Hand-over after the visit to the gift-shop chain

They want a table model of an eight-sided Dutch windmill with a gallery and sails that turn, sold as a press-out 3D puzzle. Their customers are tourists and children of eight and up, who build it at the kitchen table and then keep it on a shelf. They expect to sell 20,000 kits a year.

What they asked for:

- **Pack.** The kit lies flat in their standard box, 380 x 280 x 25 mm inside. The pieces together weigh 250 g at most, because much of the trade goes by post.
- **Building.** No glue and no tools. A child's thumb must close every joint, so none may need more than 10 N.
- **Shelf.** With the sails turning, the finished mill stays within 350 x 300 mm in plan and 400 mm in height. It stands flat on a smooth shelf, indoors and dry.
- **Sails.** A finger turns them through full circles, and they stay where they are left. Even when they wobble, they pass the building by at least 2 mm.
- **Knocks.** A sideways push of 0.5 N at the hub must not topple the mill. A harder push should tip it over whole, not pull the storeys apart.
- **Looks.** Brick, tiles, windows and sailcloth in full colour, on every face that shows.
- **Safety.** EN 71-1 applies. A small-parts warning is acceptable. They don't want metal parts in the box.
- **Cost.** They can pay for a kit that leaves our works, packed, at 3 euros. The artwork is theirs.

They have no view on how it is made or held together. They would like it as large as the box and the shelf allow.

# The design

**What a flat box and a child's thumb ask for**

Every piece has to be flat until the buyer folds it, and every joint has to close by a straight push and then hold by itself. The loads are small. The hardest are the 10 N thumb press during building and a knock at the hub afterwards. The sails add a running clearance, which the layout must provide at every angle.

**One board for everything**

The pieces cover about 0.25 m². Solid greyboard 2 mm thick, at about 1.25 kg/m², would weigh 0.25 x 1.25 = 0.31 kg, which is over the limit. Greyboard of 1 mm is light enough, but it hardly yields in a slot and offers half the edge to grip. Moulded plastic would need a tool for each shape and separate printing.

I choose 2 mm board with a polystyrene foam core between two printed gloss papers. At roughly 0.65 kg/m² the kit weighs about 0.16 kg. The core yields, so a slot can be smaller than its tab.

At 20,000 kits a year, steel-rule dies suit all 47 pieces: one stroke cuts outline and slots, and scores the folds. Laser cutting saves the dies, but it follows every outline one after another and can melt the foam. The die asks for through cuts square to the board, one thickness, and sensible webs. The deck keeps 3.6 mm between the railing's slots and its rim.

**Storeys, each held by the next**

From the table up there are a lawn plate, a plinth to 46 mm, a gallery deck, a flared skirt to 110 mm, a steeper tower to 187.5 mm, and a cap whose roof ends at 231 mm. Each wall is a folded ring, held by one flat piece near its foot and another at its top.

A ring in one strip would have the fewest seams. But the plinth's faces are 63 mm wide at the foot, so eight make a strip of about 500 mm, and the box is 380 x 280 mm. Eight loose faces would fit, but would leave eight seams to hold. Two strips of four faces leave two. They are scored from the printed side, so the inner paper is the hinge.

The skirt runs on inside the tower, 0.3 mm clear of the tower's foot, up to a hidden octagonal former. The former locks onto the skirt's top, and its eight tabs show in the tower's slots.

**Tabs that grip and tabs that catch**

A square slot is 1.8 mm wide for the 2 mm board, and 0.4 mm shorter than its tab. Where a wall leans, its tab needs more room in a level plate. The plinth's tab takes 2.4 mm and gets 1.8 mm; the skirt's takes 3.0 mm and gets 2.4 mm.

Between the storeys friction alone is a weak promise, so those tabs run through the plate and end in a rounded head that stands 0.6 mm a side beyond the slot. In the lawn a head would stand out underneath, so those tabs end flush and hold by friction. Holes in deck, former and cap floor let a finger back the tabs.

**Struts under the gallery**

The deck is 203 mm across flats and overhangs the plinth's top by 33 mm. The skirt's foot also stands 6.6 mm outside the plinth wall, so the tower's weight comes down on the overhang. Sixteen open triangles carry it. Eight plug into the middle of the plinth's faces. Eight drop into notches at its corners, and have tabs in both lawn and deck.

**Sails that clear the skirt**

The sails are one flat cross, sweeping 295 mm. Four separate sails would need joints at the hub and could end up out of balance. Laid diagonally, the cross is 239 mm wide and fits a 350 x 250 mm sheet.

With a level axle in the same place, the sails would turn about 61 mm out from the tower's axis. The lowest tip hangs about 58 mm above the table, where the skirt is still 73 mm out, so they would collide. A longer axle would cure that but hang the sails further from their support. I tilt the axle up 8 degrees instead. The lowest tip then passes the skirt by 9 mm and dips inside the railing, passing its top edge by 4 mm.

**An axle from the same sheet**

A bought plastic pin would run well, but it adds a purchase and a moulded piece to a 3 euro kit. Two board strips halved into a cross cost only sheet area. They are 9 and 11.5 mm wide, so the axle cannot go in a quarter turn out. It is held in the front of a small housing and, 12 to 22 mm further back, in the long rib inside the cap. One leg of the flat strip snaps 0.8 mm into a window in that rib.

The cross gives no round bearing, so a 17 mm journal disc sits on it and the sails' 17.4 mm bore turns on that. Two spacers stop the sails at the rear, and a loose disc behind the wider nose stops them in front. Steps in the strips set 0.5 mm of end play. Between 24 mm discs the sails can tilt 0.5 / 24 = 0.021 rad, or 3 mm at a tip each way.

**Bought parts**

There are none beyond board, box and leaflet.

**Building it**

1. Fold the plinth and press it into the lawn. Plug in the face struts, then drop in the corner struts.
2. Press on the deck, lock the skirt into it, and press the former onto the skirt.
3. Wrap the tower round the former. Fit the railing and the cap floor.
4. Cross the ribs, close the cap wall round them, and press both into the floor. Add the housing.
5. Cross the axle strips. Thread on loose disc, journal, sails and spacers from the tail, and push the axle in until it clicks.
6. Fit the roof, then fences and hedges.

**Check against the brief**

- **Box:** met. The blanks lie on five 350 x 250 mm sheets, a 10 mm stack; the box takes 380 x 280 x 25 mm.
- **Mass, 250 g:** about 160 g by estimate; to be weighed.
- **No glue, tools or metal:** met.
- **Thumb press, 10 N:** to be tested, first at the locking heads and at the face struts' 1.5 mm toes. The fits are tight on purpose, to outlast the scatter of the dies.
- **Shelf space:** met, at 308 x 267 x 353 mm with the sails sweeping, against 350 x 300 x 400 mm. No tab stands out below the lawn.
- **As large as allowed:** missed. The tightest limit leaves 300 / 267 = 1.12, and a lawn 1.12 times as large, 345 x 262 mm, still fits the box. The mill must grow, on larger sheets, or the chain must say that this size will do.
- **Sail clearance, 2 mm:** met on the drawing, with about 3 mm left at the railing when the sails wobble. Yielding of the foam seats is to be tested.
- **Sails turn and stay put:** nothing stands in their circle, and the cross is balanced about its bore; friction is to be tested.
- **Toppling, 0.5 N:** the nearest lawn edge is about 113 mm from the centre of weight, so 1.6 N x 113 / 206 = 0.9 N tips it. To be confirmed with the weight.
- **Tips before it parts:** to be tested. Towards the lawn's far corner, about 180 mm from the centre of weight, tipping takes 1.6 x 180 / 206 = 1.4 N. The lawn's sixteen plinth and strut tabs must then hold 1.4 x 204 / 75 = 3.8 N together, and the former's eight slots 1.4 x 96 / 50 = 2.7 N.
- **Full colour:** met by printed paper on lawn, walls, housing and roof, and on both papers of the struts, railing, cap floor, loose disc at the hub, former and ribs, as of the sails, deck, fences, hedges and axle strips. Left white, the first four would show whole faces, and former and ribs their tabs in the walls. Missed on cut edges and opened folds, which stay white; the model, with one colour a piece, doesn't show that. The chain must say whether white edges and folds will do; a no would put the choice of board in question.
- **EN 71-1:** to be tested.
- **Cost, 3 euros:** not costed. One board, die cutting, no bought parts and folding by the buyer serve it. Board, printing, dies and packing must be priced before release.

Some weak spots remain. The sails wobble 6 mm from end to end on a bearing one board thick. The roof's tabs lie in open notches; if it drops off when the mill is tipped, they need a catch. The fences are bent without scores, and fences and hedges pull out easily, since their tabs must end flush.

design.py (build123d, millimetres) builds the pieces and their assembly, and ends with product, the parts list, where each made piece names the folder of its shop programs. Its other words: bodies: what moves as one, the first standing still; joins: how the copies of a body hold; joints: a tree, each at 0 in the pose drawn; order: each copy with the way it comes from, and how far; show: about six seconds of the product at work; yearly: how many are made in a year; spec: the ratings, loads, sizes and flows of such a product.

FILE: design.py
"""Dutch windmill: a model of die-cut foam board, held together by tabs in slots."""

from math import asin, atan, cos, degrees, radians, sin, tan

from build123d import *


# Board and joints
MATERIAL = "foam"  # polystyrene foam faced with gloss paper
T = 2
PAPER = 0.3  # a fold is scored from the printed side, and hinges on the inner paper
TAB, WIDE_TAB, SMALL_TAB = 11.5, 14, 8
TIP_R = 0.6  # leads a tab in
GRIP, END_GRIP = 0.2, 0.4  # a slot is this much narrower than the board, and shorter than its tab
LEAN_GRIP = 0.6  # a slot is this much narrower than a leaning tab's passage
BARB, BARB_R = 0.4, 1.25  # a locking tab's head stands out so far on each side
FOLD_R, SCORE_GROOVE = 2.5, 0.35  # a fold is formed round, and its opened score is only so deep
FOLD_CREST = 0.1  # a leaning fold rises so far above the faces beside it
SEAM_GAP = 0.4
OCTANT = radians(22.5)


class Ring:
    """An eight-sided wall that stands at level z; `half` is half its width across flats there."""

    def __init__(self, z, height, half, lean):
        self.z, self.height, self.half, self.lean = z, height, half, lean
        self.angle = radians(lean)
        self.foot = T * tan(self.angle)  # lower and upper edge of a face, measured up its slope
        self.head = self.slant(height) - FOLD_CREST
        self.fold = 2 * asin(cos(self.angle) * sin(OCTANT))  # from one face to the next
        self.taper = atan(sin(self.angle) * tan(OCTANT))  # of a face's side edges
        self.setback = (FOLD_R + T) * tan(self.fold / 2)  # from the corner to where the fold begins
        self.passage = self.slant(T) + self.foot  # of a leaning tab through a level plate, across and along the tab

    def slant(self, h):
        return h / cos(self.angle)

    def outside(self, h):
        return self.half - h * tan(self.angle)

    def inside(self, h):
        return self.outside(h) - self.slant(T)

    def corner(self, y):
        return self.outside(y * cos(self.angle)) * tan(OCTANT)

    def plane(self, k=0):
        return Plane(Rot(0, 0, 45 * k) * Pos(self.half, 0, 0) * Rot(0, -self.lean, 0) * Plane.YZ.location)


# Lawn, fences and hedges
BASE_L, BASE_W, BASE_R, BASE_X = 308, 234, 64, 26
FENCE_R, FENCE_STEP, FENCE_RAIL, FENCE_RAIL_Z = 62, 21, 3, (1.5, 8.5)
POST_W, POST_H = 6, 14
POST_FOOT, POST_LEAD = 5, 0.8
SHORT_POSTS, SHORT_FENCE_AT = 5, Pos(110, -49) * Rot(0, 0, -75)
LONG_POSTS, LONG_FENCE_AT = 6, Pos(111, 38) * Rot(0, 0, -11)
HEDGE_DIPS = [(-22, 3), (-13.5, 4.5), (-2, 4.5), (12, 4), (22, 2.5)]
HEDGE_CROWNS = [(-17.5, 5.5), (-8, 7), (5.5, 7.5), (17, 5.5)]
HEDGE_FOOT, HEDGES_AT = 18, [Pos(129, -71), Pos(132, 60)]
LONG_HEDGE, LONG_HEDGE_AT = 1.25, Pos(122, 69)

# Plinth and gallery
PLINTH = Ring(z=T, height=44, half=76, lean=10)
DECK_Z, DECK_HALF = PLINTH.z + PLINTH.height, 101.5
STRUT_BAR, STRUT_HEEL, STRUT_SET_IN, STRUT_TAB_Z = 3.5, 1.5, 0.5, 24
NOTCH_Z = 18  # above this the plinth's corners are open for the struts' tongues
LEG_BACK, LEG_FOOT = 12, 7  # a corner strut's leg and its tab stand so far inside the plinth
DECK_HOLE, FORMER_HOLE, FLOOR_HOLE = 100, 70, 28  # let a finger back each tab from inside
RAILING = Ring(z=DECK_Z + T, height=18, half=98, lean=0)
RAIL_TABS = (-23.5, 23.5)
GAP_W, GAP_H, GAP_PITCH, GAP_RISE, GAP_Z = 21, 3.2, 25, 6.2, 9.5

# Skirt and tower
SKIRT = Ring(z=DECK_Z + T, height=62, half=77, lean=22)
SKIRT_FEET = (-16, 16)  # between the struts
FORMER_Z, FORMER_PROUD = SKIRT.z + SKIRT.height, 1
FORMER_R = 3
TOWER_LAP, LAP_GAP = 16.5, 0.3  # the skirt runs on inside the tower, clear of it, up to the former
TOWER_LEAN = 11.5
TOWER_HALF = SKIRT.outside(SKIRT.height - TOWER_LAP) + LAP_GAP + T / cos(radians(TOWER_LEAN))
TOWER = Ring(z=FORMER_Z - TOWER_LAP, height=94, half=TOWER_HALF, lean=TOWER_LEAN)

# Cap; its x axis points to the sails
HEADING, FLOOR_HALF, LUG_L = 45, 52, 4.5
CAP = Ring(z=TOWER.z + TOWER.height + T, height=30, half=50.5, lean=12)
RIB_TAB_Z, RIB_TAB_L = 16, 3.5
RIB_H, RIB_FEET, RIB_RELIEF = 26, (-24, 24), 3.5
ROOF_HALF, ROOF_PITCH, ROOF_TAB_L, ROOF_GAP = 29.5, radians(38), 4, 0.6
ROOF_BITE = 0.4  # a flap's end bears on the wall's inner edge by so much
EAVE = CAP.plane().from_local_coords((0, CAP.head, -T))
FLAP_L = (EAVE.X - ROOF_HALF + (T - ROOF_BITE) * sin(ROOF_PITCH)) / cos(ROOF_PITCH)
ROOF_Z = CAP.z + EAVE.Z + (T - ROOF_BITE) * cos(ROOF_PITCH) + FLAP_L * sin(ROOF_PITCH)

# Shaft housing and hub, measured from where the axle leaves the housing
HUB_X, HUB_Z, TILT = 57, 16.5, 8
AXLE = Pos(HUB_X, 0, HUB_Z) * Rot(0, -TILT, 0)
AXLE_END_VIEW = AXLE * Plane.YZ.location
AXLE_SIDE_VIEW = Pos(HUB_X, HUB_Z) * Rot(0, 0, TILT)
HOOD_W, HOOD_DEPTH, HOOD_TOP, HOOD_FOOT, HOOD_FOOT_X, TONGUE_L = 36, 10, 11, 5, 54, 59.5
UPRIGHT_W, FLAT_W = 9, 11.5  # unequal, so that the axle goes in only the right way round
TAIL_EASE, SEAT_AT, SHANK_HOLE = 1.5, -3, 13  # the tails are narrower, and pass freely through the discs
UPRIGHT_TAIL, GUIDE_TAIL, FLAT_TAIL, NOSE_L = 22, 27, 34, 9
CATCH, CATCH_AT, CATCH_PLAY, WINDOW_L, WINDOW_H = 0.8, -29, 0.2, 6, 3
BOSS_D, DISC_D, JOURNAL_D, SPACERS, END_PLAY, BORE_PLAY, FLOAT = 32, 24, 17, 2, 0.5, 0.4, 0.2
JOURNAL_AT = SPACERS * T
RETAINER_AT = JOURNAL_AT + T + END_PLAY
NOSE_AT = RETAINER_AT + T

# Sails
SAIL_TIP, SAIL_ROOT, SAIL_W, SPAR_W, SAIL_ANGLE = 146, 23.5, 28.5, 11, 53


def tab(at, width, length, turn=0):
    """A round-cornered tab on an edge that runs through `at`."""
    with Locations(at):
        RectangleRounded(width, 2 * length, TIP_R, rotation=turn)


def lock_tab(at, width, through=T, turn=0):
    """A tab that runs on through its slot and catches behind it with a wider head; unturned, it points along y."""
    reach = through + BARB_R - BARB
    with Locations(at), Locations(Rot(0, 0, turn)):
        Rectangle(width, 2 * reach)
        with Locations((0, reach)):
            SlotOverall(width + 2 * BARB, 2 * BARB_R)


def slot(at, width, thick=T, turn=0):
    """A slot that grips a tab of this section."""
    with Locations(at):
        Rectangle(width - END_GRIP, thick - GRIP, rotation=turn, mode=Mode.SUBTRACT)


def wall_slots(ring, level, width, across=(0,)):
    """Slots for the tabs of a wall, in a plate whose underside lies so far above the wall's foot."""
    thick = ring.passage - LEAN_GRIP + GRIP if ring.lean else T
    with PolarLocations(ring.inside(level + T) + ring.passage / 2, 8):
        slot([(0, y) for y in across], width, thick, 90)


def cross_hole(flat=FLAT_W - END_GRIP, upright=UPRIGHT_W - END_GRIP, thick=T):
    """A hole for the crossed axle; unless sized otherwise, it grips the four edges of the seat."""
    Rectangle(flat, thick, mode=Mode.SUBTRACT)
    Rectangle(thick, upright, mode=Mode.SUBTRACT)


def octagon(half):
    RegularPolygon(half, 8, major_radius=False, rotation=degrees(OCTANT))


def facet(ring):
    """One face of a ring, between its folds; y runs up the slope."""
    low, high = (ring.corner(y) - ring.setback / cos(ring.taper) for y in (ring.foot, ring.head))
    Polygon((-low, ring.foot), (low, ring.foot), (high, ring.head), (-high, ring.head), align=None)


def scored_fold(edge, hinge, angle, length):
    """Carries a panel's edge round the y axis of `hinge`; the score opens on the outside."""
    revolve(edge, Axis.Y.located(hinge), degrees(angle))
    crest, lip = hinge * Rot(0, degrees(angle / 2), 0) * Pos(0, 0, FOLD_R + T), T * sin(angle / 2)
    score = Face(Wire.make_polygon([(-lip, 0, 0), (0, 0, -SCORE_GROOVE), (lip, 0, 0), (0, 0, T)]))
    extrude(crest * score, length / 2, both=True, mode=Mode.SUBTRACT)


def folded(ring, facets, notch=None):
    """Half a ring: four faces and three folds; its two ends run on to the seams. Above `notch` the corners are open."""
    with BuildPart() as strip:
        for k, face in enumerate(facets):
            plane = ring.plane(k)
            panel = extrude(plane * face, T, dir=-plane.z_dir)
            for side in (-1, 1):
                corner = plane.location * Pos(side * ring.corner(0), 0) * Rot(0, 0, side * degrees(ring.taper))
                edge = panel.faces().sort_by(Axis((0, 0, 0), (side, 0, 0)).located(corner))[-1]
                if notch:
                    edge = edge.split(Plane(corner * Pos(0, notch) * Plane.XZ.location))
                if k + side in (-1, len(facets)):
                    extrude(edge, FOLD_R * tan(ring.fold / 2) - SEAM_GAP / 2)
                elif side == 1:
                    scored_fold(edge, corner * Pos(-ring.setback, ring.head / 2, -FOLD_R - T), ring.fold, 2 * ring.head)
    return strip.part


def plinth_corner(z):
    """How far from the axis a corner strut's back lies, pressed into the lips of the opened score."""
    return PLINTH.inside(z) / cos(OCTANT) + T * cos(PLINTH.fold / 2) - LEAN_GRIP / 2


def strut_slots(radius, width):
    with PolarLocations(radius, 8, degrees(OCTANT)):
        slot((0, 0), width)


def make_base():
    with BuildPart() as base:
        with BuildSketch():
            with Locations((BASE_X, 0)):
                RectangleRounded(BASE_L, BASE_W, BASE_R)
            wall_slots(PLINTH, -T, WIDE_TAB)
            strut_slots(plinth_corner(0) - LEG_FOOT, SMALL_TAB)
            for place, posts in ((SHORT_FENCE_AT, SHORT_POSTS), (LONG_FENCE_AT, LONG_POSTS)):
                with Locations(place), PolarLocations(FENCE_R, posts, 0, posts * FENCE_STEP):
                    slot((0, 0), POST_FOOT, turn=90)
            slot([*HEDGES_AT, LONG_HEDGE_AT], WIDE_TAB)
        extrude(amount=T)
    return base.part


def make_plinth():
    with BuildSketch() as face:
        facet(PLINTH)
        tab((0, PLINTH.foot), WIDE_TAB, PLINTH.slant(T))
        lock_tab((0, PLINTH.slant(PLINTH.height)), WIDE_TAB, PLINTH.passage)
        slot((0, PLINTH.slant(STRUT_TAB_Z)), TAB, turn=90)
    return folded(PLINTH, [face.sketch] * 4, NOTCH_Z)


def strut_rim(back, tip):
    """The outline of a bracket; back(z) is where it lies on the plinth."""
    top = PLINTH.height
    return Polygon((back(0), 0), (back(0) + STRUT_HEEL, 0), (tip, top - STRUT_BAR), (tip, top), (back(top), top), align=None)


def make_face_strut():
    """It plugs into the plinth, and the deck rests on it."""
    with BuildPart() as strut:
        with BuildSketch(Plane.XZ) as bracket:
            rim = strut_rim(PLINTH.outside, DECK_HALF - STRUT_SET_IN)
            lock_tab((PLINTH.outside(STRUT_TAB_Z), STRUT_TAB_Z), TAB, turn=90 + PLINTH.lean)
            offset(rim, -STRUT_BAR, kind=Kind.INTERSECTION, mode=Mode.SUBTRACT)
            fillet(bracket.face().inner_wires()[0].vertices(), TIP_R)
        extrude(amount=T / 2, both=True)
    return strut.part


def make_corner_strut():
    """It drops into a corner's notch and straddles the wall; tabs in base and deck hold it square."""
    top = PLINTH.height
    leg = [(0, top), (LEG_BACK, top), (LEG_BACK, 0), (T - GRIP, 0), (T - GRIP, NOTCH_Z), (0, NOTCH_Z)]
    with BuildPart() as strut:
        with BuildSketch(Plane.XZ) as bracket:
            rim = strut_rim(plinth_corner, DECK_HALF / cos(OCTANT) - STRUT_SET_IN)
            Polygon([(plinth_corner(z) - depth, z) for depth, z in leg], align=None)
            fillet(bracket.vertices().group_by(Axis.Y)[0], TIP_R)
            tab((plinth_corner(0) - LEG_FOOT, 0), SMALL_TAB, T)
            tab((plinth_corner(top), top), TAB, T)
            offset(rim, -STRUT_BAR, kind=Kind.INTERSECTION, mode=Mode.SUBTRACT)
            fillet(bracket.face().inner_wires()[0].vertices(), TIP_R)
        extrude(amount=T / 2, both=True)
    return strut.part


def make_deck():
    with BuildPart() as deck:
        with BuildSketch() as plan:
            octagon(DECK_HALF)
            fillet(plan.vertices(), TIP_R)
            Circle(DECK_HOLE / 2, mode=Mode.SUBTRACT)
            wall_slots(RAILING, -T, TAB, RAIL_TABS)
            wall_slots(SKIRT, -T, TAB, SKIRT_FEET)
            wall_slots(PLINTH, PLINTH.height, WIDE_TAB)
            strut_slots(plinth_corner(PLINTH.height), TAB)
        extrude(amount=T)
    return deck.part


def make_railing():
    with BuildSketch() as span:
        facet(RAILING)
        tab([(x, 0) for x in RAIL_TABS], TAB, T)
        with Locations((0, GAP_Z)), GridLocations(GAP_PITCH, GAP_RISE, 3, 2):
            RectangleRounded(GAP_W, GAP_H, TIP_R, mode=Mode.SUBTRACT)
    return folded(RAILING, [span.sketch] * 4)


def make_skirt():
    with BuildSketch() as face:
        facet(SKIRT)
        lock_tab([(x, SKIRT.foot) for x in SKIRT_FEET], TAB, SKIRT.passage, 180)
        lock_tab((0, SKIRT.slant(SKIRT.height)), WIDE_TAB, SKIRT.passage)
    return folded(SKIRT, [face.sketch] * 4)


def make_former():
    edge = TOWER.inside(TOWER_LAP + T)
    with BuildPart() as former:
        with BuildSketch() as plan:
            octagon(edge)
            fillet(plan.vertices(), FORMER_R)
            with PolarLocations(edge, 8):
                tab((0, 0), TAB, TOWER.outside(TOWER_LAP) + FORMER_PROUD - edge, 90)
            Circle(FORMER_HOLE / 2, mode=Mode.SUBTRACT)
            wall_slots(SKIRT, SKIRT.height, WIDE_TAB)
        extrude(amount=T)
    return former.part


def make_tower():
    with BuildSketch() as face:
        facet(TOWER)
        slot((0, TOWER.slant(TOWER_LAP) + TOWER.passage / 2), TAB, TOWER.passage)
        lock_tab((0, TOWER.slant(TOWER.height)), WIDE_TAB, TOWER.passage)
    return folded(TOWER, [face.sketch] * 4)


def make_cap_floor():
    with BuildPart() as floor:
        with BuildSketch() as plan:
            octagon(FLOOR_HALF)
            Rectangle(TONGUE_L, 2 * FLOOR_HALF * tan(OCTANT), align=(Align.MIN, Align.CENTER))  # carries the hood
            fillet(plan.vertices(), TIP_R)
            with PolarLocations(FLOOR_HALF, 7, 45, 7 * 45):
                slot((0, 0), WIDE_TAB, 2 * (FLOOR_HALF - CAP.inside(0)), 90)
            Circle(FLOOR_HOLE / 2, mode=Mode.SUBTRACT)
            wall_slots(TOWER, TOWER.height, WIDE_TAB)
            with PolarLocations(0, 2, 0, 180):
                slot([(x, 0) for x in RIB_FEET], TAB)
            slot([(HOOD_FOOT_X, side * (HOOD_W - T) / 2) for side in (-1, 1)], HOOD_FOOT)
        extrude(amount=T)
    return floor.part


def cap_facet(rib=False, axle=False):
    """A face of the cap, notched for the roof's tab."""
    meet = ROOF_PITCH + CAP.angle
    with BuildSketch() as face:
        facet(CAP)
        slot((0, CAP.head), TAB, 2 * (T * tan(meet) + ROOF_BITE / cos(meet)))
        if rib:
            slot((0, CAP.slant(RIB_TAB_Z)), SMALL_TAB, turn=90)
        if axle:
            with Locations((0, CAP.plane().to_local_coords((AXLE * Pos(-HOOD_DEPTH, 0)).position).Y)):
                Circle(SHANK_HOLE / 2, mode=Mode.SUBTRACT)
        else:
            tab((0, CAP.foot), WIDE_TAB, LUG_L)
    return face.sketch


def make_rear_cap_wall():
    return folded(CAP, [cap_facet(), cap_facet(rib=True)] * 2)


def make_front_cap_wall():
    return folded(CAP, [cap_facet(), cap_facet(rib=True), cap_facet(), cap_facet(axle=True)])


def make_roof():
    start = (FOLD_R + T) * tan(ROOF_PITCH / 2)
    half = ROOF_HALF - start
    root = half * tan(OCTANT) - ROOF_GAP / 2
    eave = (EAVE.X - ROOF_BITE * sin(ROOF_PITCH)) * tan(OCTANT) - ROOF_GAP / 2
    with BuildSketch() as flap:
        Polygon((start, -root), (FLAP_L, -eave), (FLAP_L, eave), (start, root), align=None)
        fillet(flap.vertices().group_by(Axis.X)[-1], TIP_R)
        tab((FLAP_L, 0), TAB, ROOF_TAB_L, 90)
    with BuildPart() as roof:
        with BuildSketch() as top:
            octagon(half)
            chamfer(top.vertices(), ROOF_GAP / 2)
        crown = extrude(amount=-T)
        for turn in around(0, 8):
            edge = crown.faces().sort_by(Axis.X.located(turn))[-1]
            scored_fold(edge, turn * Pos(half, 0, -FOLD_R - T), ROOF_PITCH, 2 * root + ROOF_GAP)
            extrude(turn * Pos(ROOF_HALF, 0) * Rot(0, degrees(ROOF_PITCH), 0) * flap.sketch, -T)
    return roof.part


def rib(tab_sides, halved_from):
    """A plate across the cap, with feet, side tabs, a halving slot, and reliefs over the tower's tabs."""
    low, high = CAP.inside(0), CAP.inside(RIB_H)
    root = CAP.plane().from_local_coords((0, CAP.slant(RIB_TAB_Z), -T))
    Polygon((-low, 0), (low, 0), (high, RIB_H), (-high, RIB_H), align=None)
    lock_tab([(x, 0) for x in RIB_FEET], TAB, turn=180)
    with PolarLocations(TOWER.inside(TOWER.height), 2):
        Circle(RIB_RELIEF, mode=Mode.SUBTRACT)
    for side in tab_sides:
        tab((side * root.X, root.Z), SMALL_TAB, RIB_TAB_L, 90 + side * CAP.lean)
    slot((0, halved_from), RIB_H + END_GRIP, turn=90)


def make_cross_rib():
    with BuildPart() as plate:
        with BuildSketch(Plane.XZ):
            rib(tab_sides=(-1, 1), halved_from=RIB_H)
        extrude(amount=T / 2, both=True)
    return plate.part


def make_long_rib():
    with BuildPart() as plate:
        with BuildSketch(Plane.XZ):
            rib(tab_sides=(-1,), halved_from=0)
            slot(AXLE_SIDE_VIEW, UPRIGHT_W - TAIL_EASE, 2 * UPRIGHT_TAIL + GRIP, 90)  # seat and stop of the axle
            with Locations(AXLE_SIDE_VIEW * Pos(CATCH_AT + CATCH_PLAY, 0)):  # window for its catch
                Rectangle(WINDOW_L, WINDOW_H, align=(Align.MAX, Align.CENTER), mode=Mode.SUBTRACT)
        extrude(amount=T / 2, both=True)
    return plate.part


def make_hood():
    flat, shoulder = HOOD_W / 2 - FOLD_R - T, HOOD_TOP - FOLD_R - T
    front, rear = ((AXLE_SIDE_VIEW * Pos(-x, shoulder)).position for x in (T, HOOD_DEPTH))
    fold = Axis((0, -flat, shoulder), (-1, 0, 0)).located(AXLE)
    with BuildPart() as hood:
        with BuildSketch(Plane.XZ.offset(HOOD_W / 2 - T)):
            Polygon((CAP.half, 0), (front.X + front.Y * tan(radians(TILT)), 0), front, rear, align=None)
            tab((HOOD_FOOT_X, 0), HOOD_FOOT, T)
            tab(AXLE_SIDE_VIEW * Pos(-T, 0), SMALL_TAB, T, 90)
        edge = extrude(amount=T).faces().sort_by(Axis.Z)[-1]
        revolve(edge, fold, 90)
        extrude(edge.rotate(fold, 90), flat)
        mirror(about=Plane.XZ)
    return hood.part


def make_hood_front():
    drop = (HUB_Z - T * sin(radians(TILT))) / cos(radians(TILT))
    with BuildPart() as front:
        with BuildSketch() as plate:
            with Locations((0, -drop)):
                Rectangle(HOOD_W, drop + HOOD_TOP, align=(Align.CENTER, Align.MIN))
            fillet(plate.vertices().group_by(Axis.Y)[-1], FOLD_R + T)
            slot([(side * HOOD_W / 2, 0) for side in (-1, 1)], SMALL_TAB, 2 * T, 90)
            cross_hole()
        extrude(amount=T)
    return front.part


def axle_strip(width, tail, halved_from):
    """Tail, seat, step and round head; the step stops the journal, and with the head it keeps the end play."""
    with BuildSketch() as outline:
        with BuildLine():
            head = ThreePointArc((NOSE_AT, -DISC_D / 2), (NOSE_AT + NOSE_L, 0), (NOSE_AT, DISC_D / 2))
            Line(head @ 1, head @ 0)
        make_face()
        for start, wide in ((-tail, width - TAIL_EASE), (SEAT_AT, width), (JOURNAL_AT + T, JOURNAL_D)):
            with Locations((start, 0)):
                RectangleRounded(NOSE_AT + T - start, wide, TIP_R, align=(Align.MIN, Align.CENTER))
        slot((halved_from, 0), 2 * abs(halved_from + T) + END_GRIP)
    return outline.sketch


def make_upright_axle():
    with BuildPart() as strip:
        with BuildSketch(Plane.XZ):
            add(axle_strip(UPRIGHT_W, UPRIGHT_TAIL, halved_from=NOSE_AT + NOSE_L))
        extrude(amount=T / 2, both=True)
    return strip.part


def make_flat_axle():
    """It halves into the upright strip and shuts it in; its legs straddle the long rib, and one catches in the rib's window."""
    edge = (T - GRIP) / 2
    with BuildPart() as strip:
        with BuildSketch(Plane.XZ):
            add(axle_strip(FLAT_W, GUIDE_TAIL, halved_from=-GUIDE_TAIL))
            with Locations((-FLAT_TAIL, edge)):
                RectangleRounded(FLAT_TAIL - UPRIGHT_TAIL, (FLAT_W - TAIL_EASE) / 2 - edge, TIP_R, align=Align.MIN)
            Polygon((TIP_R - FLAT_TAIL, edge), (CATCH_AT, T / 2 - CATCH), (CATCH_AT, edge), align=None)
            with Locations((-GUIDE_TAIL, -edge)):  # leads the rib in
                Rectangle(T, T / 2, rotation=30, mode=Mode.SUBTRACT)
        extrude(amount=T / 2, both=True)
    return strip.part


def hub_disc(diameter, *hole):
    with BuildPart() as disc:
        with BuildSketch():
            Circle(diameter / 2)
            cross_hole(*hole)
        extrude(amount=T)
    return disc.part


def make_spacer_disc():
    return hub_disc(DISC_D)


def make_journal_disc():
    return hub_disc(JOURNAL_D)


def make_retaining_disc():
    """It floats on the step, so that it cannot stay pressed on the rotor."""
    return hub_disc(DISC_D, JOURNAL_D + FLOAT, JOURNAL_D + FLOAT, T + FLOAT)


def make_rotor():
    with BuildPart() as rotor:
        with BuildSketch() as cross:
            Circle(BOSS_D / 2)
            with PolarLocations(0, 4):
                Rectangle(SAIL_TIP, SPAR_W, align=(Align.MIN, Align.CENTER))
                with Locations((SAIL_ROOT, SPAR_W / 2)):
                    Rectangle(SAIL_TIP - SAIL_ROOT, SAIL_W, align=(Align.MIN, Align.MAX))
            fillet(cross.vertices(), TIP_R)
            Circle((JOURNAL_D + BORE_PLAY) / 2, mode=Mode.SUBTRACT)
        extrude(amount=T)
    return rotor.part

def make_short_fence(posts=SHORT_POSTS):
    """Rails, posts and feet on a circle about z, the first post on the x axis."""
    bars = [(z, FENCE_RAIL, 0, (posts - 1) * FENCE_STEP) for z in FENCE_RAIL_Z]
    for z, height, width in ((0, POST_H, POST_W), (-T, T, POST_FOOT)):
        arc = degrees(width / FENCE_R)
        bars += [(z, height, k * FENCE_STEP - arc / 2, arc) for k in range(posts)]
    with BuildPart() as fence:
        for z, height, start, arc in bars:
            with BuildSketch(Plane.XZ.rotated((0, 0, start))), Locations((FENCE_R, z)):
                Rectangle(T, height, align=(Align.CENTER, Align.MIN))
            revolve(revolution_arc=arc)
        chamfer(fence.edges().group_by(Axis.Z)[0].filter_by(GeomType.LINE), POST_LEAD)
    return fence.part


def make_long_fence():
    return make_short_fence(LONG_POSTS)

def make_hedge(size=1):
    dips, crowns = ([Vector(p) * size for p in row] for row in (HEDGE_DIPS, HEDGE_CROWNS))
    with BuildPart() as hedge:
        with BuildSketch(Plane.XZ):
            with BuildLine():
                for bush in zip(dips, crowns, dips[1:]):
                    ThreePointArc(*bush)
                Polyline(dips[0], (-HEDGE_FOOT * size, 0), (HEDGE_FOOT * size, 0), dips[-1])
            make_face()
            tab((0, 0), WIDE_TAB, T)
        extrude(amount=T / 2, both=True)
    return hedge.part


def make_long_hedge():
    return make_hedge(LONG_HEDGE)


def around(z, count, start=0):
    return [Pos(0, 0, z) * Rot(0, 0, start + 360 * k / count) for k in range(count)]


ON_LAWN = Pos(0, 0, T)
ON_CAP = Pos(0, 0, CAP.z) * Rot(0, 0, HEADING)
HUB = ON_CAP * AXLE_END_VIEW

if __name__ == "__main__":
    plinth, railing, skirt, tower = make_plinth(), make_railing(), make_skirt(), make_tower()
    face_strut, corner_strut, spacer, hedge = make_face_strut(), make_corner_strut(), make_spacer_disc(), make_hedge()
    assembly = Compound(children=[
        make_base(),  # Base-1
        *[place * plinth for place in around(PLINTH.z, 2, 135)],  # Plinth
        *[place * face_strut for place in around(PLINTH.z, 8)],  # Face strut
        *[place * corner_strut for place in around(PLINTH.z, 8, degrees(OCTANT))],  # Corner strut
        Pos(0, 0, DECK_Z) * make_deck(),  # Deck-1
        *[place * railing for place in around(RAILING.z, 2)],  # Railing
        *[place * skirt for place in around(SKIRT.z, 2, 90)],  # Skirt
        Pos(0, 0, FORMER_Z) * make_former(),  # Former-1
        *[place * tower for place in around(TOWER.z, 2)],  # Tower
        ON_CAP * Pos(0, 0, -T) * make_cap_floor(),  # Cap floor-1
        ON_CAP * Rot(0, 0, 90) * make_cross_rib(),  # Cross rib-1
        ON_CAP * make_long_rib(),  # Long rib-1
        ON_CAP * Rot(0, 0, 45) * make_rear_cap_wall(),  # Rear cap wall-1
        ON_CAP * Rot(0, 0, 225) * make_front_cap_wall(),  # Front cap wall-1
        Pos(0, 0, ROOF_Z) * make_roof(),  # Roof-1
        ON_CAP * make_hood(),  # Hood-1
        HUB * Pos(0, 0, -T) * make_hood_front(),  # Hood front-1
        ON_CAP * AXLE * make_upright_axle(),  # Upright axle-1
        ON_CAP * AXLE * Rot(90, 0, 0) * make_flat_axle(),  # Flat axle-1
        *[HUB * Pos(0, 0, k * T) * spacer for k in range(SPACERS)],  # Spacer disc
        HUB * Pos(0, 0, JOURNAL_AT) * make_journal_disc(),  # Journal disc-1
        HUB * Pos(0, 0, JOURNAL_AT + END_PLAY / 2) * Rot(0, 0, SAIL_ANGLE) * make_rotor(),  # Rotor-1
        HUB * Pos(0, 0, RETAINER_AT) * make_retaining_disc(),  # Retaining disc-1
        ON_LAWN * SHORT_FENCE_AT * make_short_fence(),  # Short fence-1
        ON_LAWN * LONG_FENCE_AT * make_long_fence(),  # Long fence-1
        *[ON_LAWN * place * hedge for place in HEDGES_AT],  # Hedge
        ON_LAWN * LONG_HEDGE_AT * make_long_hedge(),  # Long hedge-1
    ])


def outward(angle, rise=0):
    return Vector(cos(radians(angle)), sin(radians(angle)), tan(radians(rise))).normalized()


def put(copy, way=(0, 0, 1), travel=20):
    return {"put": [copy], "from": way, "travel": travel}


def pressed(copy, *others):
    return [[copy, other, "press"] for other in others]


def pair(name):
    return f"{name}-1", f"{name}-2"


COLOURS = {
    "#86a85c": ["Base"],
    "#0f2a3f": ["Plinth"],
    "#4d566b": ["Deck", "Face strut", "Corner strut"],
    "#a8928f": ["Skirt"],
    "#aaa39b": ["Tower", "Former"],
    "#7d2a28": ["Rear cap wall", "Front cap wall", "Roof", "Hood", "Hood front", "Cap floor", "Cross rib", "Long rib"],
    "#ee4a24": ["Rotor", "Upright axle", "Flat axle", "Retaining disc"],
    "#1b4a5a": ["Short fence", "Long fence", "Railing"],
    "#1d5f24": ["Hedge", "Long hedge"],
    "#eceae2": ["Spacer disc", "Journal disc"],
}
FORWARD = outward(HEADING, TILT)
FACE_STRUTS = {f"Face strut-{k + 1}": 45 * k for k in range(8)}
CORNER_STRUTS = {f"Corner strut-{k + 1}": 45 * k + degrees(OCTANT) for k in range(8)}
STRUTS = FACE_STRUTS | CORNER_STRUTS
SEAMS = 112.5, 292.5  # where the halves of the plinth meet; the corner strut there straddles both ends
GARDEN = ["Short fence-1", "Long fence-1", *pair("Hedge"), "Long hedge-1"]
CAP_WALLS = ["Rear cap wall-1", "Front cap wall-1"]
AXLES = ["Upright axle-1", "Flat axle-1"]
STACK = ["Retaining disc-1", "Journal disc-1", "Rotor-1", "Spacer disc-2", "Spacer disc-1"]

product = {
    "name": "Dutch windmill 3D puzzle",
    "yearly": 20000,
    "pieces": {name: {"folder": name.lower().replace(" ", "_"), "material": MATERIAL, "finish": f"{colour} plastic"}
               for colour, names in COLOURS.items() for name in names},
    "bodies": {"mill": ["Base-1"], "sails": ["Rotor-1"]},
    "joins": [  # tabs that the foam grips in slots and notches; those between the storeys also catch by their heads
        *pressed("Base-1", *pair("Plinth"), *CORNER_STRUTS, *GARDEN),
        *[["Plinth-1" if SEAMS[0] < angle < SEAMS[1] else "Plinth-2", copy, "snap" if copy in FACE_STRUTS else "press"]
          for copy, angle in STRUTS.items() if angle not in SEAMS],
        *pressed("Deck-1", *pair("Plinth"), *pair("Skirt"), *pair("Railing"), *CORNER_STRUTS),
        *pressed("Former-1", *pair("Skirt"), *pair("Tower")),
        *pressed("Cap floor-1", *pair("Tower"), *CAP_WALLS, "Cross rib-1", "Long rib-1", "Hood-1"),
        *pressed("Cross rib-1", "Long rib-1", *CAP_WALLS),
        *pressed("Long rib-1", "Rear cap wall-1", "Upright axle-1"),
        ["Long rib-1", "Flat axle-1", "snap"],
        *pressed("Roof-1", *CAP_WALLS),
        *pressed("Hood front-1", "Hood-1", *AXLES),
        *pressed(*AXLES),
        *[join for strip in AXLES for join in pressed(strip, "Journal disc-1", *pair("Spacer disc"))],
    ],
    "joints": [{"name": "spin", "type": "hinge", "on": "mill", "moves": "sails", "at": HUB.position, "axis": FORWARD}],
    "order": [
        {"put": ["Base-1"]},
        *[put(copy) for copy in pair("Plinth")],
        *[put(copy, outward(angle, PLINTH.lean)) for copy, angle in FACE_STRUTS.items()],
        *[put(copy, outward(angle + 180, 90 - PLINTH.lean), 50) for copy, angle in CORNER_STRUTS.items()],
        put("Deck-1"),
        *[put(copy) for copy in pair("Skirt")],
        put("Former-1"),
        put("Tower-1", outward(67.5), 80),
        put("Tower-2", outward(247.5), 80),
        *[put(copy) for copy in pair("Railing")],
        put("Cap floor-1"),
        {"group": "cap", "steps": [{"put": ["Cross rib-1"]}, put("Long rib-1", travel=40),
                                   put("Rear cap wall-1", outward(HEADING + 135), 70),
                                   put("Front cap wall-1", outward(HEADING - 90), 70)]},
        put("@cap"),
        put("Hood-1", travel=40),
        put("Hood front-1", FORWARD),
        {"group": "rotor", "steps": [{"put": ["Upright axle-1"]}, put("Flat axle-1", FORWARD, 60), *[put(copy, -FORWARD, 60) for copy in STACK]]},
        put("@rotor", FORWARD, 50),
        put("Roof-1"),
        *[put(copy) for copy in GARDEN],
    ],
    "show": [{"move": {"spin": 720}, "seconds": 6, "steady": True}],
    "spec": {"size": [308, 255, 325], "work": [{"drive": "spin", "by": "finger", "out": "spin", "travel": 360}]},
}
